Hi, we need a robot for our school club's competition season: just the one, built by the pupils and repaired by them between matches with hand tools. It drives about, collects game pieces from behind a barrier, drops them into a raised bin, and hangs itself up at the end. Money matters, though reliability comes before the last euro. Any shop or process is fine.

At the start it must sit inside a 457 mm cube with the power off, and it may weigh 19 kg at most. I'd like 1.4 m/s, and it has to move sideways too. It should take two pieces at once (51 mm cubes or 70 mm balls, up to 60 g each) from the floor 800 mm beyond its wheels, and drop them over a rim 650 mm high. For the hang there's a level 12 mm bar, its centre 45 mm off a flat wall and its top anywhere from 505 to 540 mm above the floor. The wall goes on 120 mm below the bar and is open beneath. The robot should end up at least 75 mm off the floor and stay there when we cut the power.

The rules: a 12 V battery, a 20 A fuse, one main switch that stops everything, bought electronics only. A phone (144 x 68 x 9 mm) runs it and needs its camera and screen free. One charge should last 5 minutes of hard driving. It's all indoors on a dry mat, but the robot will get shoved sideways against low kerbs, about 100 N near the bottom of its side. Our number goes on both sides, and it needs somewhere high up to hang our marker, 100 g at most.

The designer's answer:

## What the brief settles

Three demands pull against each other: a 457 mm cube, a reach of 800 mm beyond the wheels, and a hang without power. I design for a 14 kg robot, so it hangs with about 140 N. With one robot to build, nothing may need a mould or die of its own.

## Layout

| Choice | Taken | Rejected, and why |
|---|---|---|
| Drive | four mecanum wheels | Tracks or plain wheels can't move sideways, which also brings the hook to the bar. Steered wheels need one more drive and turning joint at each corner. |
| Reach | pivot plus two-stage telescope | The head's fold must get about 738 mm out along the arm. A rigid arm that long exceeds the cube's 646 mm face diagonal. One stage from 380 mm needs 358 mm of stroke on a 370 mm rail, which leaves 12 mm for its guides. |
| Hang | separate screw lift | By the arm, the weight acts 176 mm from the pivot: 140 x 0.176 = 25 N m against 11 rated, and the pivot would need a stronger brake. |

## Wheels and frame

Wheels of 152.4 mm on a 303 mm base measure 455.4 mm overall. Each has fifteen rollers at 45 degrees between two lasered plates. A 20:1 gearmotor drives it through a 16:24 toothed belt: 200 rpm x 0.479 m = 1.6 m/s. Rated torque is 1 N m a wheel, so thrust is 4 / 0.0762 = 52 N, or 0.38 g.

The side rails are channels that hide the belts and hold both bearings of each axle. Bearing seats and motor pilots are reamed in one jig after bending, since they set the belts' centres.

## Pivot and telescope

At full reach, head and load are about 0.72 kg at 0.98 m, and the moving stages about 0.4 kg at 0.67 m. That makes 9.6 N m, about 10 with the arm's root. A 60:1 gearmotor and a 17:102 gear pair give 360:1, with 11 N m rated and 31 at stall. At stall the teeth carry 31 / 0.051 = 608 N, so the pinion is alloy steel and the motor shaft's free end gets a bearing in the pinion guard. Guard and tower are reamed together for their dowels.

Three slotted 15 mm rails slide on plastic guides, 250 mm a stage. Where the first rail leaves its root, about 9 N m on a section modulus of 385 mm³ gives 23 MPa. A cord from a 28 mm spool runs both stages out; a second cord and latex tubes draw them in. The winch gives 48 N rated, and lifting the stages and loaded head straight up takes about 11 N before friction and elastic.

## Head

The side plates stand 146 mm apart, so two 70 mm balls lie side by side. Six rubber tubes on a belt-driven shaft sweep pieces over a lip, and run backward to drop them. The fold needs about 0.72 x 9.81 x 0.1 = 0.7 N m; its servo gives 1 rated and 2 at stall.

## Hanging lift

A Tr8x2 screw has about 5 degrees of lead and holds itself when dry. It stands 96.5 mm off the robot's middle, so hanging puts 140 x 0.0965 = 13.5 N m on the slide. With the bar at 540 mm, guide and carriage span 104 mm at lift-off and press with about 130 N each. At a friction of 0.3 the screw needs 140 + 2 x 0.3 x 130 = 218 N, against 260 rated and 650 at stall. The hook's heel leans on the wall through a 40 mm wide foot.

## Materials and processes

| Pieces | Material | Process |
|---|---|---|
| Frame, towers, panels, mast, stay, wheel and head plates, winch plate, side strip | aluminium 5052-H32, 1.5 to 3 mm | laser, brake where bent; seats reamed |
| Hook, lift plate | aluminium 6061-T6, 6.35 and 9.53 mm | laser, drill, ream, tap |
| Arm root, pinion guard | aluminium 6061-T6 | milled |
| Wheel hubs, sleeve, spool, spacers, sweeper shaft | aluminium 6061-T6 | turned |
| Axles, pivot shaft | free-cutting steel | turned, flats milled |
| Pinion; sector gear | 42CrMo4; aluminium 7075-T6 | hobbed |
| Lift gears | brass, free-cutting steel | hobbed |
| Telescope rails, slide | aluminium 6063-T6 | sawn, drilled |
| Cable post, lead rod | aluminium 6061-T6 tube | sawn |
| Guides, servo block, fork, lip, hood, rest, lift guard, heel foot, phone cradle, battery holder, switch housing, cable cup | PETG | filament printed |
| Slider, carriage | PA12 | powder printed |
| Head floor; tray | polycarbonate | lasered and bent hot; routed |
| Bushes; number plates | acetal; ABS | turned; lasered |

Printed pieces ask for a flat face on the bed and for layers that the main load doesn't pull apart. Bent pieces keep their holes clear of the bends.

## Bought parts and cables

Motors, servo, two four-port motor hubs, phone, battery, belts, bearings and lead screw are bought. The battery feeds the fuse, the main switch, then both hubs. A coiled lead, 170 mm at rest and 680 drawn out, follows the telescope, which draws it to 580. Its plugs have two and four poles, so they can't be swapped.

## Assembly and service

Wheels, side rails, head, arm and lift drive are built on the bench. The frame is joined, then mast, towers and arm go in, then tray, battery and upper panels. Belts, wheels and lower panels come last but for the phone, so a wheel comes out once its lower panel, the bracket behind it, its axle's clip and its pulley's set screw are off. The near tower is drawn tight only once the pivot shaft turns freely.

## Check against the brief

- **Cube, power off:** met in width, 416 mm. Length is 455.7 at the sector gear and height about 455.1 over the phone's upper edge; that leaves only 1.3 and 1.9 mm, so the tolerances are to be added up before release and both measured on the built robot. The folded head lies on a rest.
- **Mass:** met, at an estimated 14 kg of 19.
- **Speed:** 1.6 m/s forwards at the motors' listed speed; whether 1.4 is left under load, and sideways slip, are to be tested.
- **Two pieces, 800 mm out:** met in reach, about 940 mm, and in width, 140 of 146 mm; the sweeper's grip on them is to be tested. The arm slopes down to the floor, so the buyer must still tell us the barrier's height and place.
- **Drop over 650 mm:** met; the lip is at about 770 mm when tipped at full reach.
- **Hang:** 104 mm clear with the bar at 505 and 139 mm at 540, if it hangs level. To be tested: hooking on at 540, where the raised hook's tip passes only 4 mm over the bar, its tilt along the bar, the mast's stay under 13.5 N m, and holding under vibration.
- **Battery:** to be tested. 3 Ah at 20 A is 9 minutes nominal, but a pack gives less than its nominal charge at that current.
- **Electrical rules:** met for battery, fuse and electronics, missed for the main switch, which doesn't stop a raised arm from sinking.
- **Number:** each side has a plate of 250 x 100 mm, but the number isn't in the model yet; the buyer is to give it.
- **Phone:** met. A rubber band would cover a strip of the screen 7 mm wide, so two clips hold the phone by its ends, and a sprung catch behind it reaches 0.8 mm over its upper edge. A 5-inch screen at 16:9 is 111 x 62 mm, which leaves (144 - 111) / 2 = 16.5 mm at each end and 2.9 mm below; the clips cover less than 3 mm and the cradle's lip 2.5. The camera looks out beside the cradle's back. The catch's hold under shoves is to be tested.
- **Marker:** met; its strip sees 21 MPa and yields at about 190.
- **Kerb, 100 N:** to be tested. At the panel's middle, 6.6 N m on the 120 x 3 mm bracket is only 36 MPa, but two M4 bolts and the side rail's thin top carry the same moment, and the panel's ends are held less well.
- **Repair by pupils:** wheels come off with hand tools. Pressed bearings and the glued pinion may not, so a way to change them between matches is to be worked out.
- **Cost:** not costed; all parts must be priced before release.

Weak spots, all still open; the controller's limits and the arm's sequence aren't in the model yet and must be programmed before release:

- The pivot has no brake, so a raised arm sinks when the switch opens; it must be laid on its rest first. Its hold at full reach has only a tenth in reserve. The pivot motor must get a brake that springs shut without power; its torque and room are to be worked out, and whether the winch and the fold's servo hold without one is to be tested.
- With the arm out, the robot may start to rear at about 0.36 g (an estimate to be tested). Rated torque gives 0.38 g, so the light pair may just lift, though the other pair alone gives only 0.19 g. With the arm out, the controller must therefore hold all four to half the rated torque, 0.38 / 2 = 0.19 g, in braking too; the robot then starts and stops more slowly.
- Four stalled wheel motors would draw 37 A through a 20 A fuse, so the controller must never give them more than rated torque. That is 1 of the 3.1 N m at stall, or about 37 / 3.1 = 12 A.
- The arm must rise 5 degrees and unfold before it swings past the phone, and it reaches its lowest angle over the chassis only when drawn in.

## Sinking arm

The model that follows still lacks the pivot's brake, and that holds up its release.

design.py (build123d, millimetres) builds the pieces and their assembly, and ends with product, the parts list, where each made piece names the folder of its shop programs. Its other words: bodies: what moves as one, the first standing still; joins: how the copies of a body hold; joints: a tree, each at 0 in the pose drawn; stops: copies that meet at the end of a range; couples: gears, screws, belts and cables; followers: pushed along until they touch; rolls: how it runs on the floor; springs: their two ends; cables: drawn only; order: each copy with the way it comes from, and how far; show: about six seconds of the product at work; along: threaded on before the wire is fixed; yearly: how many are made in a year; spec: the ratings, loads, sizes and flows of such a product; drives: what moves each axis; tools: tool points with their payload; tolerances: datums, sizes and fits that matter, by piece. Part 1 of 4:

FILE: design.py
"""RO045: a pupils' competition robot with a mecanum drive, a telescopic sweeper arm and a hanging lift."""
import math
from functools import cache

from build123d import *


# The arm lies stowed over the chassis, drawn in, with its folded head on a rest. It rises 5 degrees, unfolds, and swings out over the pivot's end until the head's lip is on the floor,
# where the sweeper draws two pieces in; raised over the lander, the head tips and the sweeper runs backward to drop them. The lift rises only while the arm is clear of the phone.
# Set screws, and screws without a lock nut in metal threads, take threadlocker; the spur gears are greased. Sheet pieces that aren't tumbled are deburred by hand.

# ---------------------------------------------------------------- stock and screw holes
THIN, SHEET, WALL, PLATE, SLAB, GEAR_PLATE, THICK = 1.52, 1.9, 2.28, 3.04, 6.35, 7.94, 9.53
BEND_R = {THIN: 1.6, SHEET: 2, WALL: 2.4, PLATE: 4}
CLEAR = {3: 3.4, 4: 4.5}
PITCH = {3: 0.5, 4: 0.7, 5: 0.8, 6: 1}
PILOT = 2.3  # for the 2.9 self-tapping screws
LEAD_IN, SEAT_FIT = 0.4, 0.01  # a bore's chamfer, and how tight a bearing sits
CUT_PLAY = 0.3  # round a spigot in a lasered hole
ACCESS = 9  # lets a screw's head and its driver through a wall
DOWEL_FIT = 0.02  # a dowel is so tight in one piece, and so free in the other

# ---------------------------------------------------------------- wheels
WHEEL_R, WHEEL_X, WHEEL_Y = 76.2, 151.5, 172.5  # the wheels end inside the starting cube
ROLLERS, ROLLER_R, ROLLER_END_R, ROLLER_LEN = 15, 9, 7.2, 44
ROLLER_CIRCLE = WHEEL_R - ROLLER_R
TAB_SPAN, TAB_R, DISC_R, DISC_T = 45, 5, 56, SHEET
ROLLER_SLEEVE, ROLLER_SCREW_FIT = 5, 3.1  # each roller runs on a sleeve that its screw clamps between two tabs
HUB_D, HUB_W, HUB_SPIGOT, HUB_COLLAR, HUB_BOLT_R = 36, 43, 16, 12.5, 13
HUB_BOLTS = (60, 180, 300)
SHAFT_D, SHAFT_PLAY, SHAFT_FLAT = 10, 0.02, 4.5
CLIP_GROOVE, CLIP_W = 8, 1.05  # DIN 6799 size 8
AXLE_LEN, AXLE_IN = 75, 108
BELT_Y, BELT_W, BELT_T, BELT_SPAN = 132, 9, 1.7, 99.8  # HTD 300-5M
MOTOR_X = WHEEL_X - BELT_SPAN
MOTOR_TEETH, AXLE_TEETH = 16, 24

# ---------------------------------------------------------------- gearmotors, 36 mm planetary
MOTOR_D, MOTOR_PILOT, MOTOR_BOLT_R, MOTOR_SHAFT, MOTOR_FLAT, MOTOR_SHAFT_LEN = 36, 14, 14, 6, 2.5, 22
MOTOR_LEN = {13.7: 105, 20: 105, 60: 112}
LIFT_RATIO = 13.7
MOTOR_BOLTS = (45, 135, 225, 315)

# ---------------------------------------------------------------- frame
RAIL_HALF, RAIL_IN, RAIL_OUT, RAIL_LOW, RAIL_SKIRT, RAIL_TOP = 203, 113, 145, 52, 62, 104
WINDOW_D = 34.5
FOOT_Y, FOOT_BOLTS = 133.5, (-190, -25, 25, 190)
CHANNEL, CROSS_X, CROSS_TOP = 32, 107, 98
EAR_BOLT, EAR_OUT, EAR_Z, EAR_TOP = 25, 32, 79, 91
KIT_PITCH, KIT_BORE, KIT_HOLE, KIT_R = 32, 8, 3.7, 8  # the kit's hole pattern
TRAY_X, TRAY_Y, TRAY_T = (-124, 172), (7, 110), 3
TRAY_TOP = CROSS_TOP + TRAY_T
TRAY_MID = sum(TRAY_Y) / 2
TRAY_SLOT = (41, 52, 16, 72)  # x, y, width, length: the leads come up here

# ---------------------------------------------------------------- panels
PANEL_T, UPPER_Y, UPPER_TOP, UPPER_FLANGE = WALL, 124, 244, 20
LOWER_Y, LOWER_HALF, LOWER_LOW, LOWER_TOP, LOWER_FLANGE = 206, 215, 36, 162, 22
LOWER_CORNER, LOWER_CORNER_R = 62, 80
PANEL_SCREW_Z, PANEL_SCREWS = 146, (-177, -22, 133)
BRACKET_T, BRACKET_HALF, BRACKET_BAR, CLINCH_HOLE = PLATE, 60, 20, 5.4
NUMBER_X, NUMBER_Z, NUMBER_SIZE = 25, 89, (250, 100, 1)

# ---------------------------------------------------------------- arm; X runs along it, Z points to the lander's side
PIVOT_X, PIVOT_Z, ARM_Y = -176, 200, -32
ARM_ANGLE, ARM_LOW, ARM_HIGH = 112, -7, 200  # from the level; at one end the drawn-in arm rests on a buffer, toward the other the head meets the floor
TOWER_NEAR, TOWER_FAR, TOWER_FOOT, TOWER_R = -54, 6, 24, 15  # outer faces
TOWER_BOLT_IN, TOWER_BOLT_X = 16, 6
MODULE, PINION_TEETH, SECTOR_TEETH, BACKLASH = 1, 17, 102, 0.1
PINION_ANGLE, SECTOR_SPARE, SECTOR_HUB_R = -83, 8, 19
SECTOR_SPAN = (PINION_ANGLE - ARM_HIGH - SECTOR_SPARE, PINION_ANGLE - ARM_LOW + SECTOR_SPARE)
HOME_R, HOME_AT, ARM_HOME = 32, -70, 39  # the pivot's home sensor, and the angle of the stowed arm
GEAR_SPAN = MODULE * (PINION_TEETH + SECTOR_TEETH) / 2
PIVOT_SHAFT_LEN, PIVOT_SHAFT_Y = 70, -59
PILOT_D, PILOT_SHOULDER, END_PLAY = 12.5, 15.875, 0.1  # the sleeve on the pivot shaft
PROFILE, SLOT, SLOT_LIP, SLOT_ROOM, SLOT_FLOOR, PROFILE_BORE = 15, 3.4, 1.1, 5.7, 3.5, 3.3  # 1515 profile for M3 nuts, its slots
HALF = PROFILE / 2
STACK = 16
FIRST_W, SECOND_W, THIRD_W = (-17 - k * STACK for k in range(3))
FIRST_S, SECOND_S, THIRD_S = (-40, 330), (195, 556), (220, 571)  # foot and top of each rail
STROKE = 250
CHEEK, GUIDE_END, GUIDE_FIT, GUIDE_PLAY, TONGUE = 4.5, 3, 0.1, 0.25, 3
NUT_TRAP, NUT_TRAP_ACROSS, HEAD_SINK = 2.7, 5.8, 1  # the guides' nuts lie sunk, so that they pass the near tower
TOP_GUIDE_HOLES = (-6, -14, -22)
FOOT_GUIDE_LEN, TOP_GUIDE_LEN, COLLAR_LEN = 26, 30, 16
FOOT_GUIDE_BOLTS, TOP_GUIDE_BOLTS, COLLAR_BOLT = (7, 19), (-8, -21), -8
FIRST_OUT = SECOND_S[1] - COLLAR_LEN - FIRST_S[1] - GUIDE_END  # how far the first stage stands out
SLIDER_LEN, CORD_Y, CORD_D = 20, 14.5, 0.8
LUG_LEN, LUG_FACE, LUG_T, LUG_TIE, LUG_PLUGS = 44, -12, 3, 10, 33  # the slider's lug for the head's plugs
CORD_EYE, RETURN_EYE, CORD_EYE_D = (13.5, 2.2), (13.5, 35), 1.8  # Y and Z of both cords' ends on the last rail
STOP_S = SECOND_S[1] - COLLAR_LEN - STROKE - 3.2  # the last rail's stop: a screw with its nut in the slot
ROOT_S, ROOT_BOSS, ROOT_LOW, ROOT_TOP, ROOT_FAR = (-38, 62), (-24, 16), 3.1, 14, 20
ROOT_SCREWS, ROOT_BOLTS = (-31, 23, 56), [(s, w) for s in (-18, 10) for w in (-4, 9)]
ROOT_DOWEL, ROOT_DOWEL_D, ROOT_DOWEL_LEN, ROOT_DOWEL_IN = (-18, 2.5), 4, 20, 9.5
WINCH_S, WINCH_W, SPOOL_D, SPOOL_RIM = 37, 11.5, 28, 34
ELASTIC_S, ELASTIC_W, ELASTIC_D, LOOP_R = 36, 37, 4, 7.2
ELASTIC_EYE, STAGE_EYE, STAGE_ELASTIC_D, EYE_WALL = (18.5, 33.5), (18, 7.5), 3, 4  # Y and Z on the last rail
MAGNET_D, MAGNET_H = 5, 2

# ---------------------------------------------------------------- head; X runs from the fold toward the sweeper
FOLD_X, FOLD_ANGLE, FOLD_LOW, FOLD_HIGH = 16, 10, -125, 55
SERVO_LEN, SERVO_W, SERVO_OFF, SERVO_HOLES = 40, 20, 10, (48, 10)  # standard servo
SERVO_TAB_Y, SERVO_BACK, SERVO_LEAD_Y = -8, 19, 14
LEAD_SLOT, BOOT_GROOVE = 4.5, (6.5, 1.8)  # for the servo's lead and its boot
BLOCK_SOCKET, BLOCK_BACK, BLOCK_WALL = 12, 23, 3
FORK_NEAR, FORK_FAR, FORK_CHEEK, FORK_HALF, FORK_HEEL, FORK_BRIDGE = -24, 23.5, 6, 18, 6, (44, 50)
FORK_BOSS, FORK_BOSS_R = (60, 15.5), 20
FORK_BOLTS = [(73, 15.5), (63, 25.5), (63, 5.5)]
HORN_BOLT_R, FOLD_PIN = 7, 5
KEEPER, KEEPER_T = (0, 5.8), 0.8  # a washer shuts the fold's pin in
FORK_STEP, FORK_STEP_X = 24, 38  # the boss stands so far out from the near cheek
BOSS_Y = FORK_NEAR - FORK_STEP
HEAD_GAP = 146  # two 70 mm balls side by side
HEAD_NEAR = BOSS_Y + THIN
HEAD_FAR = HEAD_NEAR + HEAD_GAP
SWEEPER, SWEEP_MOTOR, SPARE_RING, NOSE_R = (170.5, -34.5), (68, -44.5), (78, 35.5), 13
HEAD_WINDOWS, HEAD_WINDOW_D = [(137, -22.5), (105, 3.5), (109, 36.5), (84, -27.5)], 21
RING_R, RING_HOLE, RING_TURN = 8.5, 3.2, 2
SPACERS, SPACER_D, LIP_SCREW = [(60, 43), (60, -18)], 6.35, (112.5, 55.5)
FLOOR_T, FLOOR_BACK, FLOOR_SIDE, FLOOR_R, FLOOR_EDGE, FLOOR_END = 1, 53, 51, 8, -52, 108
FLOOR_TABS = ((-28, -8), (72, 96))  # along the back, along the side
FLOOR_HOLE, GROMMET_D, FLOOR_NOTCH = (22, -38), 7, 4  # the sweeper motor's lead is laid in from the edge
SWEEPER_D, JOURNAL, TUBE_D, TUBE_REACH = 15.875, 6, 8, 88
TUBE_HOLE = 7.5  # each tube is drawn in stretched, and grips by its swell
TUBE_PITCH = 23
TUBES = [(HEAD_NEAR + HEAD_GAP / 2 + TUBE_PITCH * (k - 2.5), 22 - 45 * k) for k in range(6)]  # place along the shaft, angle
TUBE_CURL = (180, 180, 0, 0, 90, 0)
SWEEP_BELT_Y = HEAD_FAR + 14  # GT2 246
HOOD_TILT, HOOD_TOP, HOOD_BEAM, FINGER_LEN, FINGER_W = 6, -12, 7.5, 100, 5
FINGERS = [y + TUBE_PITCH / 2 for y, _ in TUBES[::2]]
REST_Y, REST_W, REST_T, SADDLE_HALF, SADDLE_SLOPE = -2.5 * KIT_PITCH, 20, 8, 12, 30  # the stowed head's rest

# ---------------------------------------------------------------- hanging lift and phone
MAST_TOP, MAST_BOLTS = 364, (57.5, 74, 90)
MAST_HOLES, MAST_PITCH = 21, 9.5
MAST_LIP, LIP_Z = 7, 136  # return lips keep the carriage in
LIFT_Y, LIFT_DOWN, LIFT_STROKE, LEAD = -96.5, 51, 160, 2
LIFT_PLATE_Z, LIFT_PLATE_SCREWS, LIFT_TAB = 123.5, (-10, 10), 14
LIFT_PLATE_TOP = LIFT_PLATE_Z + THICK
THRUST_D, THRUST_W, THRUST_FLANGE, THRUST_LIP = 19, 6, 22, 1.5  # F626
THRUST_SHIM = (6.1, 9, 0.5)  # between the inner rings, so that the lock nut, at 2 N m, doesn't clamp through the balls; picked in steps of 0.05 to suit the plate
SCREW_TEETH, LIFT_TEETH, LIFT_MOTOR_ANGLE = 24, 48, 165
LIFT_SPAN = MODULE * (SCREW_TEETH + LIFT_TEETH) / 2
LIFT_GEAR_W, LIFT_GEAR_LEN = 7, 13.8
LIFT_GEAR_Z = LIFT_PLATE_Z - THRUST_LIP - LIFT_GEAR_LEN
SLIDE, SLIDE_WALL, SLIDE_TOP = 19.05, 3.175, 460
MAST_GUIDE_Z, MAST_GUIDE_TOP, MAST_GUIDE_SCREW = 347, 380, 355
STOP_X, ROD_Y, ROD_Z, ROD_SLOPE, ROD_D, USB_D, TAPE_AT = 15.5, -74, 361, 6, 7.938, 4, 19
STRIP, STRIP_AT, STRIP_SCREW = (85, 8), (11, -108, 369), 75  # length and width, its root, and the screw along it
CARRIAGE_H, CARRIAGE_FLOOR, CARRIAGE_SCREWS = 50, 11, (25, 41)
NUT_FLANGE, NUT_FLANGE_T, NUT_D, NUT_LEN, NUT_FLOAT = 22, 3.5, 10.2, 10, 0.4
SLIDE_SEAT = CARRIAGE_FLOOR + NUT_FLANGE_T + 0.2
CARRIAGE_Z = MAST_GUIDE_Z - (LIFT_STROKE - LIFT_DOWN) - CARRIAGE_H
SLIDE_Z = CARRIAGE_Z + SLIDE_SEAT
HOOK_Z = MAST_GUIDE_TOP + 4 + LIFT_DOWN
HOOK_BOLTS, HOOK_REACH, HOOK_H, HOOK_SPINE, HOOK_HEEL = (5, 20), 42, 30, 21, (-46, -60)
HANDLE_R, HANDLE_OFF = 6, 45  # the lander's handle, taken as a bar that stands so far off its wall and 505 to 540 high
HANDLE_PLAY = 0.6  # in the hook's notch, on the side that doesn't bear
FOOT_W, FOOT_T, FOOT_CHEEK, FOOT_BOLT = 40, 5, 3.2, 11  # the heel's foot
HEEL_Y = FOOT_T - HOOK_REACH - HANDLE_OFF
HEEL_BOLT = (HEEL_Y + FOOT_BOLT, sum(HOOK_HEEL) / 2)
STAY_X, STAY_Y, STAY_BOLTS = -27.5, 4.5, (62, 86)
PHONE, PHONE_X, PHONE_TILT, USB_LEN = (144, 68, 9), 6, 18, 12
CRADLE_HALF, CRADLE_BACK, CRADLE_WALL, CRADLE_SCREW = 46, 44, 3, (3.2, 13)
CRADLE_LIP, CRADLE_CLIPS, CRADLE_GRIP, PHONE_PLAY = 2.5, (22, 56), 3, 0.3  # heights of the lip and the end clips, of which the first stays below the phone's lead, and the clips' reach
CATCH_W, CATCH_REACH = 24, 0.8  # a sprung finger behind the phone, with a nose over its upper edge

# ---------------------------------------------------------------- electrics
HUB_SIZE, HUB_HOLES, HUB_FACE, HUB_EAR = (143, 103, 29), (64, 44), 22, 4
WALL_HUB, TRAY_HUB_X = (87, 188), -CROSS_X + HUB_HOLES[0]  # the second hub lies on the tray
BATTERY, BATTERY_X, STRAP_X = (113, 90, 23), 112, 146
BATTERY_PLUG, BATTERY_PLUG_AT = (10, 22, 5.2), (67, 12)  # the mated pair lies on a ledge of the holder
HOLDER_FLOOR, HOLDER_RIM, HOLDER_SCREWS = 4, 7, (-30, 30)
SWITCH_X, SWITCH_BOX, SWITCH_Y, SWITCH_SCREWS = 179, (48, 32, 17), 98, (-17, 17)
FLANGE_SCREW_Y = 112
CUP_X, CUP, CUP_TAB, CUP_SCREWS = -179, (32, 28, 42), 8, (-9, 9)
CUP_Z = UPPER_TOP - PANEL_T - CUP_TAB
POST_X, POST_Y, POST_D, POST_LEN, POST_BOSS, POST_BOSS_H = -156, -62, 9.525, 56, 15, 12
POST_TIES, BUNDLE_R = (251, 280), 3.5
COIL_D, INLINE_PLUG = 13, (10, 7, 22)  # the loop from the post to the arm is a coiled lead, so that it follows the telescope
CLIP_X, CLIP_Z, LEAD_CLIP, CLIP_WALL = (74, 114), 186, (26, 4.4, 14), 1.2  # the clips' room across and off the lid, and their length
BUFFER_X, BUFFER_H = 80, 9


# ================================================================ drawing aids
def polar(radius, angle, centre=(0, 0)):
    return (centre[0] + radius * math.cos(math.radians(angle)), centre[1] + radius * math.sin(math.radians(angle)))


def at(x, y, z, way=(0, 0, 1)):
    """A place whose Z points along way."""
    return Location(Plane((x, y, z), z_dir=way))


def side(y):
    """The plane at that Y, drawn on in X and Z; it faces -Y."""
    return Plane.XZ.offset(-y)


def outline(*corners):
    """A polygon through corners (x, y) or (x, y, radius)."""
    with BuildSketch() as shape:
        with BuildLine():
            Polyline(*[c[:2] for c in corners], close=True)
        make_face()
        for c in corners:
            if len(c) == 3:
                fillet(shape.vertices().sort_by_distance((c[0], c[1], 0))[0], c[2])
    face = shape.face()
    return face if face.normal_at().Z > 0 else -face


def folded(path, t, r=None):
    """The section of a bent sheet: path is one face, and the metal lies to its left."""
    r = r or BEND_R[t]
    points = [Vector(*p) for p in path]
    ways = [(b - a).normalized() for a, b in zip(points, points[1:])]
    lefts = [Vector(-w.Y, w.X) for w in ways]
    face, back = [tuple(path[0])], [tuple(points[0] + lefts[0] * t)[:2]]
    for p, a, b, n, m in zip(points[1:], ways, ways[1:], lefts, lefts[1:]):
        turns_left = a.cross(b).Z > 0
        q = p + (n + m) * (t / (1 + n.dot(m)))
        face.append((p.X, p.Y, r + t if turns_left else r))
        back.append((q.X, q.Y, r if turns_left else r + t))
    return outline(*face, tuple(path[-1]), tuple(points[-1] + lefts[-1] * t)[:2], *back[::-1])


def prism(plane, shape, amount, mode=Mode.ADD, both=False):
    extrude(plane * shape, amount, dir=plane.z_dir, both=both, mode=mode)


def block(xs, ys, zs, mode=Mode.ADD):
    with Locations((min(xs), min(ys), min(zs))):
        Box(abs(xs[1] - xs[0]), abs(ys[1] - ys[0]), abs(zs[1] - zs[0]), align=Align.MIN, mode=mode)


def post(place, d, height, mode=Mode.ADD):
    with Locations(place):
        Cylinder(d / 2, height, align=(Align.CENTER, Align.CENTER, Align.MIN), mode=mode)


def holes(plane, spots, d, depth=None):
    with Locations(plane), Locations(*spots):
        Hole(d / 2, depth)


def tapped(plane, spots, d, depth):
    """Blind threads, drilled three pitches deeper."""
    holes(plane, spots, d, depth)
    holes(plane, spots, d - PITCH[d], depth + 3 * PITCH[d])


def lead_in(place, d, deeper=0.1):
    """Chamfers the mouth of a bore; the place's Z points out of it."""
    with Locations(place):
        Cone(d / 2 - deeper, d / 2 + LEAD_IN, LEAD_IN + deeper, align=(Align.CENTER, Align.CENTER, Align.MAX), mode=Mode.SUBTRACT)


def square_lead_in(place, size):
    """Chamfers the mouth of a square socket likewise."""
    level = lambda a, z: place.offset(z) * outline((-a, -a), (a, -a), (a, a), (-a, a))
    loft([level(size / 2 + 2 * LEAD_IN, 0), level(size / 2 - 0.2, -2 * LEAD_IN - 0.2)], ruled=True, mode=Mode.SUBTRACT)


def turned(*profile):
    """Revolves corners (radius, z) about Z."""
    revolve(Plane.XZ * outline(*profile), Axis.Z)


def gear_face(teeth, span=None):
    """Involute teeth of 20 degrees with a tooth on +X; span: only those between two angles, closed through the centre."""
    pitch_r = MODULE * teeth / 2
    base, tip, root = pitch_r * math.cos(math.radians(20)), pitch_r + MODULE, pitch_r - 1.25 * MODULE
    roll = lambda r: math.tan(math.acos(min(base / r, 1))) - math.acos(min(base / r, 1))
    half = lambda r: math.degrees((math.pi * MODULE - 2 * BACKLASH) / (4 * pitch_r) + roll(pitch_r) - roll(r))
    low, step = max(base, root), 360 / teeth
    first, last = (math.floor(span[0] / step), math.ceil(span[1] / step)) if span else (0, teeth - 1)
    with BuildSketch() as gear:
        with BuildLine():
            for a in (k * step for k in range(first, last + 1)):
                for way in (-1, 1):
                    ThreePointArc(*[polar(r, a + way * half(r)) for r in (low, (low + tip) / 2, tip)])
                    if low > root:
                        Line(polar(root, a + way * half(low)), polar(low, a + way * half(low)))
                ThreePointArc(polar(tip, a - half(tip)), polar(tip, a), polar(tip, a + half(tip)))
                ThreePointArc(polar(root, a + half(low)), polar(root, a + step / 2), polar(root, a + step - half(low)))
            if span:
                Polyline(polar(root, (last + 1) * step - half(low)), (0, 0), polar(root, first * step - half(low)))
        make_face()
    return gear.face()


# ================================================================ standard parts
def hexagon(across):
    return outline(*[polar(across / math.sqrt(3), 60 * k) for k in range(6)])


@cache
def make_screw(standard, d, length):
    tip = 0.12 * d
    shank = [(0, -length), (d / 2 - tip, -length), (d / 2, tip - length), (d / 2, 0)]
    with BuildPart() as screw:
        if standard == "ISO7380":
            head, high, key = 1.9 * d, 0.55 * d, {3: 2, 4: 2.5}[d]
            with BuildSketch(Plane.XZ):
                with BuildLine():
                    Polyline((0.39 * d, high), (0, high), *shank, (head / 2, 0), (head / 2, 0.15 * high))
                    RadiusArc((0.39 * d, high), (head / 2, 0.15 * high), 1.2 * d)
                make_face()
            revolve(axis=Axis.Z)
        elif standard == "ISO4762":
            head, high, key = {3: 5.5, 4: 7}[d], d, {3: 2.5, 4: 3}[d]
            turned(*shank, (head / 2, 0), (head / 2, 0.9 * d), (head / 2 - 0.1 * d, d), (0, d))
        else:
            high, key = 0, d / 2
            turned(*shank, (0, 0))
        prism(Plane.XY.offset(high), hexagon(key), -0.36 * d, Mode.SUBTRACT)
    return screw.part


@cache
def make_tapping_screw(length):
    with BuildPart() as screw:
        turned((0, -length), (0.3, -length), (1.45, 2.3 - length), (1.45, 0), (2.75, 0), (2.75, 1.3), (1.8, 2.4), (0, 2.4))
        for a, b in ((1.4, 0.35), (0.35, 1.4)):
            block((-a, a), (-b, b), (1.1, 2.4), Mode.SUBTRACT)
    return screw.part


@cache
def make_nut(d, locking=True):
    across, high, whole = {3: (5.5, 2.4, 4), 4: (7, 3.2, 5), 6: (10, 5.2, 7)}[d]
    with BuildPart() as nut:
        prism(Plane.XY, hexagon(across), high)
        if locking:
            turned((0, high), (0.47 * across, high), (0.4 * across, whole), (0, whole))
        Hole(d / 2)
    return nut.part


@cache
def make_ring(bore, outside, height):
    with BuildPart() as ring:
        post(Pos(), outside, height)
        if bore:
            Hole(bore / 2)
    return ring.part


def make_clinch_nut():
    with BuildPart() as nut:
        turned((2, -0.9), (CLINCH_HOLE / 2, -0.9), (CLINCH_HOLE / 2, 0), (3.95, 0), (3.95, 2), (2, 2))
    return nut.part


@cache
def make_insert(d, length):
    with BuildPart() as insert:
        turned((d / 2, -length), (d / 2 + 0.5, -length), (d / 2 + 0.5, 0), (d / 2, 0))
    return insert.part


def make_e_clip():
    with BuildPart() as clip:
        with BuildSketch():
            Circle(8)
            Circle(CLIP_GROOVE / 2, mode=Mode.SUBTRACT)
            add(outline((0, -3.3), (8, -3.3), (8, 3.3), (0, 3.3)), mode=Mode.SUBTRACT)
        extrude(amount=1)
    return clip.part


@cache
def make_bearing_outer(bore, outside, flange, lip, width=5):
    """A flanged bearing: the flange stands on z = 0, the seat lies below."""
    low = lip - width
    with BuildPart() as ring:
        turned((bore / 2, low), (outside / 2 - 0.3, low), (outside / 2, low + 0.3), (outside / 2, 0), (flange / 2, 0), (flange / 2, lip), (bore / 2, lip))
    return ring.part


@cache
def make_bearing_inner(bore, outside, lip, width=5):
    with BuildPart() as ring:
        post(Pos(0, 0, lip - width), outside, width)
        Hole(bore / 2)
    return ring.part


def make_cord_pulley():
    """The grooved outer ring of a V623ZZ."""
    with BuildPart() as ring:
        turned((2.8, 0), (6, 0), (6, 0.6), (4.7, 2), (6, 3.4), (6, 4), (2.8, 4))
    return ring.part


# ================================================================ bought units
@cache
def make_gearmotor(ratio):
    """Gearbox, can and encoder cap; the face is z = 0, and the leads' sockets look along +X."""
    length, r, pilot = MOTOR_LEN[ratio], MOTOR_D / 2, (MOTOR_PILOT - SHAFT_PLAY) / 2
    box = length - 74
    with BuildPart() as case:
        turned((0, -length), (r - 2, -length), (r, 2 - length), (r, 20 - length), (r - 0.6, 20 - length), (r - 0.6, -box), (r, -box), (r, -0.5), (r - 0.5, 0),
               (pilot, 0), (pilot, 1.6), (pilot - 0.4, 2), (0, 2))
        block((r - 3, r + 2), (-7, 7), (5 - length, 15 - length))
        holes(Plane.XY.offset(2), [(0, 0)], MOTOR_SHAFT + 0.06, 14.1)
        holes(Plane.XY, [polar(MOTOR_BOLT_R, a) for a in MOTOR_BOLTS], 3, 8)
    return case.part


@cache
def make_motor_shaft(d=MOTOR_SHAFT, length=MOTOR_SHAFT_LEN):
    with BuildPart() as shaft:
        turned((0, -12), (d / 2, -12), (d / 2, length - 0.4), (d / 2 - 0.4, length), (0, length))
        block((d / 2 - 0.5, d), (-d, d), (3, length), Mode.SUBTRACT)
    return shaft.part


def make_sweeper_motor():
    with BuildPart() as case:
        turned((0, -58), (4, -58), (4, -56), (12.2, -56), (12.2, -22), (12.5, -22), (12.5, 0), (3.9, 0), (3.9, 2), (0, 2))
        holes(Plane.XY.offset(2), [(0, 0)], 4.06, 14.1)
        holes(Plane.XY, [(RING_R, 0), (-RING_R, 0)], 3, 6)
    return case.part


def pulley_r(teeth, pitch):
    return teeth * pitch / math.tau - {5: 0.57, 2: 0.25}[pitch]


@cache
def make_pulley(teeth, pitch, bore, hub):
    """A flanged timing pulley; z = 0 is the belt's middle, the hub lies below, its set screw looks along +X."""
    r, half, low, screw = pulley_r(teeth, pitch), *{5: (5, -13, 4), 2: (3.5, -10, 3)}[pitch]
    with BuildPart() as pulley:
        with BuildSketch():
            Circle(r)
            with PolarLocations(r - 0.1 * pitch, teeth):
                Circle(0.3 * pitch, mode=Mode.SUBTRACT)
        extrude(amount=half, both=True)
        for z in (half, -half - 1):
            post(Pos(0, 0, z), 2 * r + 2 + pitch, 1)
        post(Pos(0, 0, low), hub, -half - low)
        Hole(bore / 2)
        holes(Plane.YZ.offset(hub / 2), [(0, (low - half - 1) / 2)], screw, hub / 2)
    return pulley.part


def belt_face(r1, r2, span):
    lean = math.degrees(math.acos((r1 - r2) / span))
    with BuildSketch() as loop:
        with BuildLine():
            ThreePointArc(polar(r1, lean), (-r1, 0), polar(r1, -lean))
            ThreePointArc(polar(r2, lean, (span, 0)), (span + r2, 0), polar(r2, -lean, (span, 0)))
            for a in (lean, -lean):
                Line(polar(r1, a), polar(r2, a, (span, 0)))
        make_face()
    return loop.face()


@cache
def make_belt(r1, r2, span, width, thick):
    with BuildPart() as belt:
        prism(Plane.XY, belt_face(r1 + thick, r2 + thick, span), width / 2, both=True)
        prism(Plane.XY, belt_face(r1 + 0.02, r2 + 0.02, span), width / 2, Mode.SUBTRACT, both=True)
    return belt.part


def make_roller():
    end, bore = ROLLER_LEN / 2, ROLLER_SLEEVE / 2 + 0.05
    with BuildPart() as roller:
        with BuildSketch(Plane.XZ):
            with BuildLine():
                Polyline((ROLLER_END_R, end), (bore, end), (bore, -end), (ROLLER_END_R, -end))
                ThreePointArc((ROLLER_END_R, -end), (ROLLER_R, 0), (ROLLER_END_R, end))
            make_face()
        revolve(axis=Axis.Z)
    return roller.part


def make_servo():
    """The output is the Y axis; the lugs lie on Y = SERVO_TAB_Y."""
    w, (span, across) = SERVO_W / 2, SERVO_HOLES
    with BuildPart() as case:
        block((-w, w), (SERVO_TAB_Y - 10, SERVO_BACK), (-SERVO_OFF, SERVO_LEN - SERVO_OFF))
        fillet(case.edges().filter_by(Axis.Y), 1.5)
        block((-9, 9), (SERVO_TAB_Y - 2.5, SERVO_TAB_Y), (SERVO_OFF - 27.5, SERVO_OFF + 27.5))
        post(at(0, SERVO_TAB_Y - 10, 0, (0, -1, 0)), 13, 1.5)
        holes(side(SERVO_TAB_Y - 11.5), [(0, 0)], 6.06, 8.1)
        holes(side(0), [(i * across / 2, SERVO_OFF + j * span / 2) for i in (-1, 1) for j in (-1, 1)], 4)
    return case.part


def make_servo_horn():
    """The splined output with its metal disc, whose face is z = 0."""
    with BuildPart() as horn:
        turned((0, -12.5), (3, -12.5), (3, -4.3), (4.5, -4.3), (4.5, -3), (10, -3), (10, 0), (0, 0))
        holes(Plane.XY, [polar(HORN_BOLT_R, 45 + 90 * k) for k in range(4)], 3, 3)
    return horn.part


def make_lead_screw():
    """Tr8x2 with a 6 mm journal, a flat and an M6 end; z = 0 is its shoulder."""
    with BuildPart() as screw:
        turned((0, -35.5), (2.5, -35.5), (3, -35), (3, 0), (4, 0), (4, 184), (3, 185), (0, 185))
        block((2.5, 4), (-4, 4), (-19.5, -13), Mode.SUBTRACT)
    return screw.part


def make_lead_nut():
    """Its flange, with two flats, stands on z = 0."""
    r, flange = NUT_D / 2, NUT_FLANGE / 2
    with BuildPart() as nut:
        turned((4.03, -NUT_LEN), (r, -NUT_LEN), (r, 0), (flange, 0), (flange, NUT_FLANGE_T), (4.03, NUT_FLANGE_T))
        block((-NUT_FLANGE, NUT_FLANGE), (-r - 0.1, r + 0.1), (-NUT_FLANGE, NUT_FLANGE), Mode.INTERSECT)
        holes(Plane.XY, [(-8, 0), (8, 0)], CLEAR[3])
    return nut.part


# The hub's sockets, as x, y and kind, seen on its face
PLUGS = {"power": (10, 5.2, 9), "motor": (8.6, 6, 9), "signal": (8, 4, 6)}
PORTS = {"supply": (-58, 33, "power"), "chain": (-44, 33, "power"),
         **{f"motor {k}": (-60, 18 - 15 * k, "motor") for k in range(4)},
         **{f"encoder {k}": (-47, 18 - 15 * k, "signal") for k in range(4)},
         **{f"servo {k}": (-30 + 12 * k, -44, "signal") for k in range(6)},
         **{f"input {k}": (60, 2 - 10 * k, "signal") for k in range(4)},
         "usb": (60, 30, "signal"), "bus": (60, 16, "signal")}
SOCKET_DEPTH = 5


def plug_face(kind, room=0):
    """One corner is cut off as a key."""
    a, b = PLUGS[kind][0] / 2 + room, PLUGS[kind][1] / 2 + room
    return outline((-a, -b), (a, -b), (a, b - 1.2), (a - 1.2, b), (-a, b))


@cache
def make_plug(kind):
    with BuildPart() as plug:
        prism(Plane.XY.offset(-SOCKET_DEPTH), plug_face(kind, 0.015), SOCKET_DEPTH + PLUGS[kind][2])
    return plug.part


def make_motor_hub():
    (length, width, height), (hx, hy) = HUB_SIZE, HUB_HOLES
    corners = [(i * hx, j * hy) for i in (-1, 1) for j in (-1, 1)]
    with BuildPart() as hub:
        with BuildSketch():
            RectangleRounded(length, width, 6)
        extrude(amount=HUB_FACE)
        with BuildSketch(Plane.XY.offset(HUB_EAR)):
            with Locations(*[(x + math.copysign(4, x), y + math.copysign(4, y)) for x, y in corners]):
                RectangleRounded(20, 20, 5)
        extrude(amount=HUB_FACE, mode=Mode.SUBTRACT)
        with BuildSketch(Plane.XY.offset(HUB_FACE)):
            with Locations((6, 3)):
                RectangleRounded(84, 74, 5)
        extrude(amount=height - HUB_FACE, taper=20)
        holes(Plane.XY, corners, CLEAR[3])
        for x, y, kind in PORTS.values():
            prism(Plane((x, y, HUB_FACE)), plug_face(kind), -SOCKET_DEPTH, Mode.SUBTRACT)
    return hub.part


@cache
def make_case(length, width, height, radius):
    """A plain unit with rounded corners, standing on z = 0."""
    with BuildPart() as unit:
        with BuildSketch():
            RectangleRounded(length, width, radius)
        extrude(amount=height)
    return unit.part


def make_phone():
    """Lies along X; its back, with the camera, is Y = 0."""
    length, width, thick = PHONE
    with BuildPart() as phone:
        with BuildSketch(side(0)):
            with Locations((0, width / 2)):
                RectangleRounded(length, width, 8)
        extrude(amount=-thick)
        fillet(phone.edges().filter_by(Plane.XZ), 1.5)
        holes(side(0), [(length / 2 - 16, width / 2)], 9, 0.5)
        block((-length / 2, 5 - length / 2), (3, 6), (width / 2 - 4, width / 2 + 4), Mode.SUBTRACT)
    return phone.part


def make_usb_plug():
    """Its shell stands in the phone's socket, at X > 0."""
    with BuildPart() as usb:
        block((-USB_LEN, 0), (-3, 3), (-5, 5))
        fillet(usb.edges().filter_by(Axis.X), 2)
        block((0, 5), (-1.515, 1.515), (-4, 4))
    return usb.part


def make_switch():
    with BuildPart() as switch:
        block((-10.5, 10.5), (-7.5, 7.5), (0, 2))
        block((-9.5, 9.5), (-6.35, 6.35), (-11, 0))
        prism(side(0), outline((-8.3, 2), (8.3, 2), (8.3, 5.1), (-8.3, 3)), 5, both=True)
        for i in (-1, 1):  # wings that snap behind a 2 mm wall
            block((8.4 * i, 9.5 * i), (-3.3, 3.3), (-9, 0), Mode.SUBTRACT)
            prism(side(0), outline((8.8 * i, -9), (9.5 * i, -9), (10.2 * i, -2.05), (9.5 * i, -2.05)), 3, both=True)
        for x in (-3.5, 3.5):
            block((x - 0.4, x + 0.4), (-2.4, 2.4), (-17.1, -11))
    return switch.part


def make_buffer():
    with BuildPart() as buffer:
        turned((0, -10), (2, -10), (2, 0), (6, 0), (5, BUFFER_H, 2), (0, BUFFER_H))
    return buffer.part


def make_band(corners, width, thick):
    """A closed band round corners (Y, Z)."""
    with BuildPart() as band:
        with BuildSketch(Plane.YZ):
            add(outline(*corners))
            offset(amount=thick)
            add(outline(*corners), mode=Mode.SUBTRACT)
        extrude(amount=width / 2, both=True)
    return band.part


def make_strap():
    a, b, top = (TRAY_Y[1] - TRAY_Y[0]) / 2, BATTERY[1] / 2, TRAY_T + HOLDER_FLOOR + BATTERY[2]
    return make_band([(-a, 0), (a, 0), (a, TRAY_T), (b + 3.5, TRAY_T + HOLDER_FLOOR + HOLDER_RIM), (b, top), (-b, top), (-b - 3.5, TRAY_T + HOLDER_FLOOR + HOLDER_RIM), (-a, TRAY_T)], 20, 1.2)


def make_elastic(d, length, looped=False):
    """Latex tube as stretched along Z, with a knot beyond each end, or a tied loop in place of the first."""
    with BuildPart() as elastic:
        knot = lambda z, way: [(d / 2, z), (d / 2 + 1.3, z + way, 0.8), (d / 2 + 1.3, z + way * (d + 1), 1.2), (0, z + way * (d + 1))]
        turned(*([(0, 0), (d / 2, 0)] if looped else knot(0, -1)[::-1]), *knot(length, 1))
        if looped:
            with Locations(at(0, 0, 0.5 - LOOP_R, (1, 0, 0))):
                Torus(LOOP_R, d / 2 - 0.4)
            with Locations((0, 0, 3)):
                Sphere(d)
    return elastic.part


def make_lead_sleeve():
    """Tape, wound round the rod and the phone's lead that lies along it on +X."""
    return make_belt(ROD_D / 2, USB_D / 2, (ROD_D + USB_D) / 2, 19, 0.8)


def make_post_tie(tail):
    """Goes round the post and the leads on its +X side; tail: the length that is left uncut."""
    span = POST_D / 2 + BUNDLE_R / 2
    with BuildPart() as tie:
        add(make_belt(POST_D / 2, BUNDLE_R, span, 2.5, 1))
        with Locations((span + BUNDLE_R + 0.3, 0, 0)):
            Box(4.5, 4.5, 2.5, align=(Align.MIN, Align.CENTER, Align.CENTER))
            Box(4.5 + tail, 1, 2.5, align=(Align.MIN, Align.CENTER, Align.CENTER))
    return tie.part


def make_lug_tie():
    """Goes round the slider's lug and the leads on it."""
    return make_band([(-HALF, LUG_FACE + LUG_T), (-HALF, LUG_FACE), (-BUNDLE_R, LUG_FACE - 3.8), (BUNDLE_R, LUG_FACE - 3.8), (HALF, LUG_FACE), (HALF, LUG_FACE + LUG_T)], 2.5, 1)


def make_lead_clip():
    """Sticks on z = 0; its bar, here latched shut, holds a row of leads that run along X."""
    (across, high, length), t = LEAD_CLIP, CLIP_WALL
    return make_band([(-across / 2, t), (across / 2, t), (across / 2, t + high), (-across / 2, t + high)], length, t)


def make_grommet():
    """Its groove takes a sheet from z = 0. It is cut open on one side to take the lead"""
    r, t = GROMMET_D / 2, FLOOR_T
    with BuildPart() as grommet:
        turned((2.2, -1.5), (r + 1.5, -1.5), (r + 1.5, 0), (r, 0), (r, t), (r + 0.8, t), (r - 0.2, t + 1.5), (2.2, t + 1.5))
    return grommet.part


def make_cable_tie():
    """Goes round the mast and the leads beside it; its tail is left uncut."""
    w = CHANNEL / 2
    with BuildPart() as tie:
        loop = outline((-w, MAST_WEB), (w, MAST_WEB), (w + 6.5, 6), (w + 6.5, 12), (w, MAST_OPEN), (-w, MAST_OPEN))
        with BuildSketch():
            add(loop)
            offset(amount=1)
            add(loop, mode=Mode.SUBTRACT)
            with Locations((w + 9, 9)):
                Rectangle(4.5, 4.5)
                Rectangle(42, 1, align=(Align.MIN, Align.CENTER))
        extrude(amount=2.5)
    return tie.part


def make_tube():
    """Runs along X from the far side of the sweeper shaft, with the curl that it keeps from its coil."""
    with BuildPart() as tube:
        with BuildLine():
            straight = Line((-SWEEPER_D / 2, 0, 0), (12, 0, 0))
            TangentArc(straight @ 1, (TUBE_REACH - 1, 0, 12), tangent=(1, 0, 0))
        with BuildSketch(Plane.YZ.offset(-SWEEPER_D / 2)):
            Circle(TUBE_D / 2)
            Circle(TUBE_D / 4, mode=Mode.SUBTRACT)
        sweep()
    return tube.part


# ================================================================ wheels
def make_wheel_plate(hand):
    """Z = 0 is the inner face. Each finger's tab is bent 45 degrees, square to its roller."""
    corner = TAB_SPAN / math.sqrt(2) - HUB_W / 2
    eye = (TAB_SPAN / 2 / math.sqrt(2), TAB_SPAN / 2 / math.sqrt(2) - HUB_W / 2)
    start, rim, step = corner - 1.5, ROLLER_CIRCLE + TAB_R, 360 / ROLLERS
    root = math.degrees(math.asin(start / DISC_R))
    with BuildPart() as tab:
        prism(Plane.YZ.offset(rim), folded([(start, 0), (corner, 0), eye], DISC_T), -2 * TAB_R)
        seat = Location(Plane((ROLLER_CIRCLE, *eye), z_dir=(0, 1, 1)))
        post(seat, 2 * TAB_R, DISC_T)
        holes(seat, [(0, 0)], ROLLER_SCREW_FIT)
    tooth = [polar(DISC_R, root - step + 3), (rim, start - 3), (rim, start), polar(DISC_R, root)]
    with BuildPart() as plate:
        rim_points = [polar(math.hypot(*p), math.degrees(math.atan2(p[1], p[0])) + k * step) for k in range(ROLLERS) for p in tooth]
        prism(Plane.XY, outline(*rim_points), DISC_T)
        with PolarLocations(0, ROLLERS):
            add(tab.part)
        holes(Plane.XY.offset(DISC_T), [(0, 0)], HUB_SPIGOT + CUT_PLAY)
        holes(Plane.XY.offset(DISC_T), [polar(HUB_BOLT_R, a) for a in HUB_BOLTS], CLEAR[4])
        if hand < 0:
            mirror(about=Plane.XZ, mode=Mode.REPLACE)
    return plate.part


def make_right_wheel_plate():
    return make_wheel_plate(1)


def make_left_wheel_plate():
    return make_wheel_plate(-1)


HUB_IN = RAIL_OUT + 1.1 - WHEEL_Y  # its collar stands 0.1 off the outer bearing
HUB_PROFILE = [(HUB_COLLAR / 2, HUB_IN), (HUB_COLLAR / 2, -HUB_W / 2 - 2), (HUB_SPIGOT / 2 - 0.4, -HUB_W / 2 - 2), (HUB_SPIGOT / 2, -HUB_W / 2 - 1.6), (HUB_SPIGOT / 2, -HUB_W / 2),
               (HUB_D / 2 - 0.4, -HUB_W / 2), (HUB_D / 2, 0.4 - HUB_W / 2), (HUB_D / 2, HUB_W / 2 - 0.4), (HUB_D / 2 - 0.4, HUB_W / 2),
               (HUB_SPIGOT / 2, HUB_W / 2), (HUB_SPIGOT / 2, HUB_W / 2 + 1.6), (HUB_SPIGOT / 2 - 0.4, HUB_W / 2 + 2)]
HUB_THREAD = 10


def make_wheel_hub():
    with BuildPart() as hub:
        turned((SHAFT_D / 2, HUB_IN), *HUB_PROFILE, (SHAFT_D / 2, HUB_W / 2 + 2))
        lead_in(at(0, 0, HUB_IN, (0, 0, -1)), SHAFT_D)
        for way in (1, -1):
            tapped(Plane((0, 0, way * HUB_W / 2), x_dir=(1, 0, 0), z_dir=(0, 0, way)), [polar(HUB_BOLT_R, a) for a in HUB_BOLTS], 4, HUB_THREAD)
        holes(Plane.YZ.offset(HUB_D / 2), [(0, 0)], 5, HUB_D / 2)
    return hub.part


AXLE_GROOVES, AXLE_FLATS = [RAIL_IN - 1 - CLIP_W - AXLE_IN], [BELT_Y - 9.5 - AXLE_IN, WHEEL_Y - AXLE_IN]
PIVOT_GROOVES, PIVOT_FLATS = [TOWER_NEAR - 1.05 - CLIP_W - PIVOT_SHAFT_Y, TOWER_FAR + 1.05 - PIVOT_SHAFT_Y], [ARM_Y - PIVOT_SHAFT_Y]
FLAT_LEN = 7.938


def make_shaft(length, grooves, flats):
    """A 10 mm shaft with grooves for E-clips, and flats on +X for set screws."""
    r = (SHAFT_D - SHAFT_PLAY) / 2
    with BuildPart() as shaft:
        post(Pos(), 2 * r, length)
        chamfer(shaft.edges().filter_by(GeomType.CIRCLE), 0.5)
        for z in grooves:
            add(make_ring(CLIP_GROOVE, SHAFT_D + 1, CLIP_W).moved(Pos(0, 0, z)), mode=Mode.SUBTRACT)
        for z in flats:
            block((SHAFT_FLAT, r), (-r, r), (z - FLAT_LEN / 2, z + FLAT_LEN / 2), Mode.SUBTRACT)
    return shaft.part


def make_axle():
    return make_shaft(AXLE_LEN, AXLE_GROOVES, AXLE_FLATS)


def make_pivot_shaft():
    return make_shaft(PIVOT_SHAFT_LEN, PIVOT_GROOVES, PIVOT_FLATS)


# ================================================================ frame and panels; pieces for both sides are drawn for the near one
BEARING_D = 19  # F6800
BEARING_SEAT = BEARING_D - SEAT_FIT
EAR_SPOTS = [(i * CROSS_X + j * EAR_BOLT, EAR_Z) for i in (-1, 1) for j in (-1, 1)]
MAST_SPOTS = [(0, z) for z in MAST_BOLTS]


def motor_holes(plane, centre, play=0, depth=8):
    """Where it sets a belt's or a gear's centres, the pilot's hole is reamed in one jig with the bearing's seat."""
    holes(plane, [centre], MOTOR_PILOT + play, depth)
    holes(plane, [polar(MOTOR_BOLT_R, a, centre) for a in MOTOR_BOLTS], CLEAR[3], depth)


def make_side_rail():
    """A channel, open below, that hides the belts and carries both bearings of each axle."""
    inner, outer = side(-RAIL_IN - WALL), side(-RAIL_OUT)
    with BuildPart() as rail:
        prism(Plane.YZ, folded([(-RAIL_IN, RAIL_LOW), (-RAIL_IN, RAIL_TOP), (-RAIL_OUT, RAIL_TOP), (-RAIL_OUT, RAIL_SKIRT)], WALL), RAIL_HALF, both=True)
        holes(outer, [(x, WHEEL_R) for x in (-WHEEL_X, WHEEL_X)], BEARING_SEAT)
        for x in (-WHEEL_X, WHEEL_X):
            lead_in(at(x, -RAIL_OUT, WHEEL_R, (0, -1, 0)), BEARING_SEAT)
            lead_in(at(x, -RAIL_IN, WHEEL_R, (0, 1, 0)), BEARING_SEAT)
        for x in (-MOTOR_X, MOTOR_X):
            motor_holes(inner, (x, WHEEL_R))
        with BuildSketch(outer):  # arches that let the motors' pulleys and screws in
            with Locations(*[(x, WHEEL_R - WINDOW_D / 2) for x in (-MOTOR_X, MOTOR_X)]):
                SlotCenterToCenter(WINDOW_D, WINDOW_D, rotation=90)
        extrude(amount=-WALL, mode=Mode.SUBTRACT)
        holes(inner, EAR_SPOTS + MAST_SPOTS, CLEAR[4], WALL)
        holes(outer, EAR_SPOTS + MAST_SPOTS[1:], ACCESS, WALL)
        holes(Plane.XY.offset(RAIL_TOP), [(x, -FOOT_Y) for x in FOOT_BOLTS], CLEAR[4], WALL)
    return rail.part


TOWER_BOLT_Y = (TOWER_NEAR + TOWER_BOLT_IN, TOWER_FAR - TOWER_BOLT_IN)
KIT_Z = CROSS_TOP - CHANNEL + 14


def make_crossmember():
    """A channel, open below, with an ear bent out from each flange's end."""
    w, end, low = CHANNEL / 2, RAIL_IN - 5, CROSS_TOP - CHANNEL
    with BuildPart() as member:
        prism(side(0), folded([(w, low), (w, CROSS_TOP), (-w, CROSS_TOP), (-w, low)], SHEET), end, both=True)
        ear = outline((w, end), (w, RAIL_IN - SHEET, BEND_R[SHEET]), (EAR_OUT, RAIL_IN - SHEET), (EAR_OUT, RAIL_IN), (w - SHEET, RAIL_IN, BEND_R[SHEET] + SHEET), (w - SHEET, end))
        for shape in (ear, ear.mirror(Plane.YZ), ear.mirror(Plane.XZ), ear.rotate(Axis.Z, 180)):
            prism(Plane.XY.offset(low), shape, EAR_TOP - low)
        holes(side(0), [(i * EAR_BOLT, EAR_Z) for i in (-1, 1)], CLEAR[4])
        centres = [(k * KIT_PITCH, KIT_Z) for k in (-2.5, -1.5, -0.5, 0.5, 1.5, 2.5)]
        holes(Plane.YZ, centres, KIT_BORE)
        holes(Plane.YZ, [polar(KIT_R, a, c) for c in centres for a in MOTOR_BOLTS], KIT_HOLE)
        top = Plane.XY.offset(CROSS_TOP)
        holes(top, [(i * TOWER_BOLT_X, y) for i in (-1, 1) for y in TOWER_BOLT_Y], CLEAR[4], SHEET)
        holes(top, [(0, TRAY_MID + y) for y in HOLDER_SCREWS], CLEAR[4], SHEET)
        holes(top, [(0, TRAY_MID + j * HUB_HOLES[1]) for j in (-1, 1)], CLEAR[3], SHEET)
    return member.part

def make_upper_panel(near):
    with BuildPart() as panel:
        prism(Plane.YZ, folded([(1 - RAIL_OUT, RAIL_TOP), (PANEL_T - UPPER_Y, RAIL_TOP), (PANEL_T - UPPER_Y, UPPER_TOP - PANEL_T), (UPPER_FLANGE - UPPER_Y, UPPER_TOP - PANEL_T)], PANEL_T), RAIL_HALF, both=True)
        holes(Plane.XY.offset(RAIL_TOP + PANEL_T), [(x, -FOOT_Y) for x in FOOT_BOLTS], CLEAR[4], PANEL_T)
        top = Plane.XY.offset(UPPER_TOP)
        if near:
            w = CHANNEL / 2 + 1
            prism(top, outline((-w, -RAIL_IN - 1, 1), (w, -RAIL_IN - 1, 1), (w, -90), (-w, -90)), -PANEL_T, Mode.SUBTRACT)
            holes(top, [(CUP_X + x, -FLANGE_SCREW_Y) for x in CUP_SCREWS], CLEAR[3], PANEL_T)
        else:
            holes(top, [(-SWITCH_X + x, -FLANGE_SCREW_Y) for x in SWITCH_SCREWS], CLEAR[3], PANEL_T)
            holes(side(-UPPER_Y), [(i * HUB_HOLES[0] - WALL_HUB[0], WALL_HUB[1] + j * HUB_HOLES[1]) for i in (-1, 1) for j in (-1, 1)], CLEAR[3], PANEL_T)
    return panel.part


def make_near_panel():
    return make_upper_panel(True)


def make_far_panel():
    return make_upper_panel(False)


def make_lower_panel():
    a, low, c = LOWER_HALF, LOWER_LOW, LOWER_CORNER
    with BuildPart() as panel:
        prism(Plane.YZ, folded([(PANEL_T - LOWER_Y, low), (PANEL_T - LOWER_Y, LOWER_TOP - PANEL_T), (LOWER_FLANGE - LOWER_Y, LOWER_TOP - PANEL_T)], PANEL_T), a, both=True)
        with BuildSketch(side(-LOWER_Y)):
            with BuildLine():
                Polyline((a, low + c), (a, LOWER_TOP), (-a, LOWER_TOP), (-a, low + c))
                RadiusArc((-a, low + c), (c - a, low), -LOWER_CORNER_R)
                Line((c - a, low), (a - c, low))
                RadiusArc((a - c, low), (a, low + c), -LOWER_CORNER_R)
            make_face()
        extrude(amount=LOWER_FLANGE, both=True, mode=Mode.INTERSECT)
        holes(side(-LOWER_Y), [(x, PANEL_SCREW_Z) for x in PANEL_SCREWS], CLEAR[4])
    return panel.part


BRACKET_Y, BRACKET_Z = PANEL_T - LOWER_Y, RAIL_TOP + PANEL_T


def make_panel_bracket():
    """Reaches out between the wheels and holds a lower panel by a cross bar."""
    low, top, w = PANEL_SCREW_Z - BRACKET_BAR / 2, PANEL_SCREW_Z + BRACKET_BAR / 2, BRACKET_HALF
    left, right = PANEL_SCREWS[0] - 10, PANEL_SCREWS[-1] + 10
    with BuildPart() as bracket:
        prism(Plane.YZ, folded([(BRACKET_Y, low - 10), (BRACKET_Y, BRACKET_Z), (-UPPER_Y - 3, BRACKET_Z)], BRACKET_T), w, both=True)
        bar = outline((-w, low - 10), (w, low - 10), (w, low, 6), (right, low, 4), (right, top, 4), (left, top, 4), (left, low, 4), (-w, low, 6))
        prism(side(BRACKET_Y), bar, -BRACKET_T)
        holes(side(BRACKET_Y), [(x, PANEL_SCREW_Z) for x in PANEL_SCREWS], CLINCH_HOLE)
        holes(Plane.XY.offset(BRACKET_Z + BRACKET_T), [(x, -FOOT_Y) for x in FOOT_BOLTS[1:3]], CLEAR[4], BRACKET_T)
    return bracket.part


def make_number_plate():
    with BuildPart() as plate:
        with BuildSketch():
            RectangleRounded(*NUMBER_SIZE[:2], 1)
        extrude(amount=NUMBER_SIZE[2])
    return plate.part


TRAY_HUB_SPOTS = [(TRAY_HUB_X + i * HUB_HOLES[0], TRAY_MID + j * HUB_HOLES[1]) for i in (-1, 1) for j in (-1, 1)]
HOLDER_SPOTS = [(CROSS_X, TRAY_MID + y) for y in HOLDER_SCREWS]
TRAY_R = 5


def make_tray():
    with BuildPart() as tray:
        with BuildSketch():
            with Locations((sum(TRAY_X) / 2, TRAY_MID)):
                RectangleRounded(TRAY_X[1] - TRAY_X[0], TRAY_Y[1] - TRAY_Y[0], TRAY_R)
            with Locations(TRAY_SLOT[:2]):
                SlotOverall(TRAY_SLOT[3], TRAY_SLOT[2], rotation=90, mode=Mode.SUBTRACT)
        extrude(amount=TRAY_T)
        holes(Plane.XY, TRAY_HUB_SPOTS, CLEAR[3])
        holes(Plane.XY, HOLDER_SPOTS, CLEAR[4])
    return tray.part


def make_battery_holder():
    length, width = BATTERY[0] + 0.6, BATTERY[1] + 0.6
    with BuildPart() as holder:
        with BuildSketch():
            RectangleRounded(length + 6, width + 6, 8)
        extrude(amount=HOLDER_FLOOR + HOLDER_RIM)
        with BuildSketch(Plane.XY.offset(HOLDER_FLOOR)):
            RectangleRounded(length, width, 5)
        extrude(amount=HOLDER_RIM, mode=Mode.SUBTRACT)
        chamfer(holder.faces().sort_by(Axis.Z)[-1].inner_wires()[0].edges(), 0.8)
        with BuildSketch():
            with Locations(BATTERY_PLUG_AT):
                RectangleRounded(BATTERY_PLUG[0] + 10, BATTERY_PLUG[1] + 2, 2)
        extrude(amount=HOLDER_FLOOR)
        with BuildSketch():
            with Locations((-32, 0), (26, 0)):
                RectangleRounded(32, 66, 6)
        extrude(amount=HOLDER_FLOOR, mode=Mode.SUBTRACT)
        with Locations(*[(CROSS_X - BATTERY_X, y, HOLDER_FLOOR) for y in HOLDER_SCREWS]):
            CounterBoreHole(CLEAR[4] / 2, 4.3, 2.4)
    return holder.part


def make_switch_housing():
    """Stands on the far panel's flange (z = 0); the switch hangs inboard of it."""
    length, width, height = SWITCH_BOX
    with BuildPart() as housing:
        block((-length / 2, length / 2), (-11, width - 11), (0, height))
        fillet(housing.edges().filter_by(Axis.Z), 2)
        block((-length / 2 + 2, length / 2 - 2), (-11, -8.6), (-5, 0))
        block((-12, 12), (-8.4, 8.4), (0, height - 2), Mode.SUBTRACT)
        block((-9.65, 9.65), (-6.5, 6.5), (0, height), Mode.SUBTRACT)
        holes(Plane.XY.rotated((180, 0, 0)), [(x, SWITCH_Y - FLANGE_SCREW_Y) for x in SWITCH_SCREWS], PILOT, 10)
    return housing.part


CUP_Y = UPPER_FLANGE - UPPER_Y + 0.5 + CUP[1] / 2


def make_cable_cup():
    """Hangs under the near panel's flange; its arm holds the cable post and, on a flat, the coiled lead's plugs."""
    length, width, height = CUP
    x, y, r = POST_X - CUP_X, POST_Y - CUP_Y, POST_BOSS / 2
    with BuildPart() as cup:
        with BuildSketch():
            RectangleRounded(length, width, 3)
        extrude(amount=height)
        block((-14, 14), (-FLANGE_SCREW_Y - 6 - CUP_Y, 0), (0, CUP_TAB))
        prism(Plane.XY, outline((-4, 0), (length / 2 - 2, 0), (x + r, y - r), (x + r, y + r, 1), (x - r, y + r, 5), (-4, width / 2)), POST_BOSS_H)
        with BuildSketch(Plane.XY.offset(POST_BOSS_H)):
            RectangleRounded(length - 4.8, width - 4.8, 1)
        extrude(amount=height, mode=Mode.SUBTRACT)
        holes(Plane.XY.offset(POST_BOSS_H), [(x, y)], POST_D + 0.2, POST_BOSS_H - 1.2)
        holes(Plane.XY, [(s, -FLANGE_SCREW_Y - CUP_Y) for s in CUP_SCREWS], PILOT)
    return cup.part


POST_WALL, ROD_WALL, ROD_LEN = 1, 1, 114
POST_Z = CUP_Z + 1.2


def make_cable_post():
    return make_ring(POST_D - 2 * POST_WALL, POST_D, POST_LEN)


# ================================================================ arm pivot
PINION_AT = polar(GEAR_SPAN, PINION_ANGLE, (PIVOT_X, PIVOT_Z))
TOWER_END = CROSS_X + CHANNEL / 2
PINION_BOSS, PINION_LOBE = 21, 31
GUARD_GAP, GUARD_WALL, GUARD_BOSS = 1.4, 2, 4.5
PINION_GUARD_SCREWS, PINION_GUARD_THREAD = [polar(24, 8), polar(25, -32), polar(24, 222)], 9
PINION_DOWELS, PINION_DOWEL_D, PINION_DOWEL_LEN = [(-16, 0), (16, -2)], 3, 8  # reamed through guard and tower together, on a plug in the bearing's seat and the motor's pilot
GUARD_STEP, GUARD_STEP_H, GUARD_STEP_R = ((12, 34), (7, 28)), 12, 4  # X and Y of a step that lets the stage elastic and its eye pass the guard's horn
PINION_W, PINION_COLLAR, PINION_LEN, PINION_TEETH_Z = 11.7, 8, 13.2, 1
NOSE_BEARING, NOSE_FLANGE, NOSE_LIP, NOSE_BOSS = 15, 17, 1.2, 10  # F696
NOSE_SEAT = NOSE_BEARING - SEAT_FIT
PINION_POCKET = PINION_LEN + 0.1 + NOSE_LIP
PINION_GUARD_H = PINION_POCKET + 5 - NOSE_LIP
PINION_ROOM, SECTOR_ROOM = (MODULE * (teeth / 2 + 1) + GUARD_GAP for teeth in (PINION_TEETH, SECTOR_TEETH))
SECTOR_AT, HEAD_ROOM = polar(-GEAR_SPAN, PINION_ANGLE), (6.35, 2.2)  # the pivot as the pinion sees it; a recess for a motor screw's head
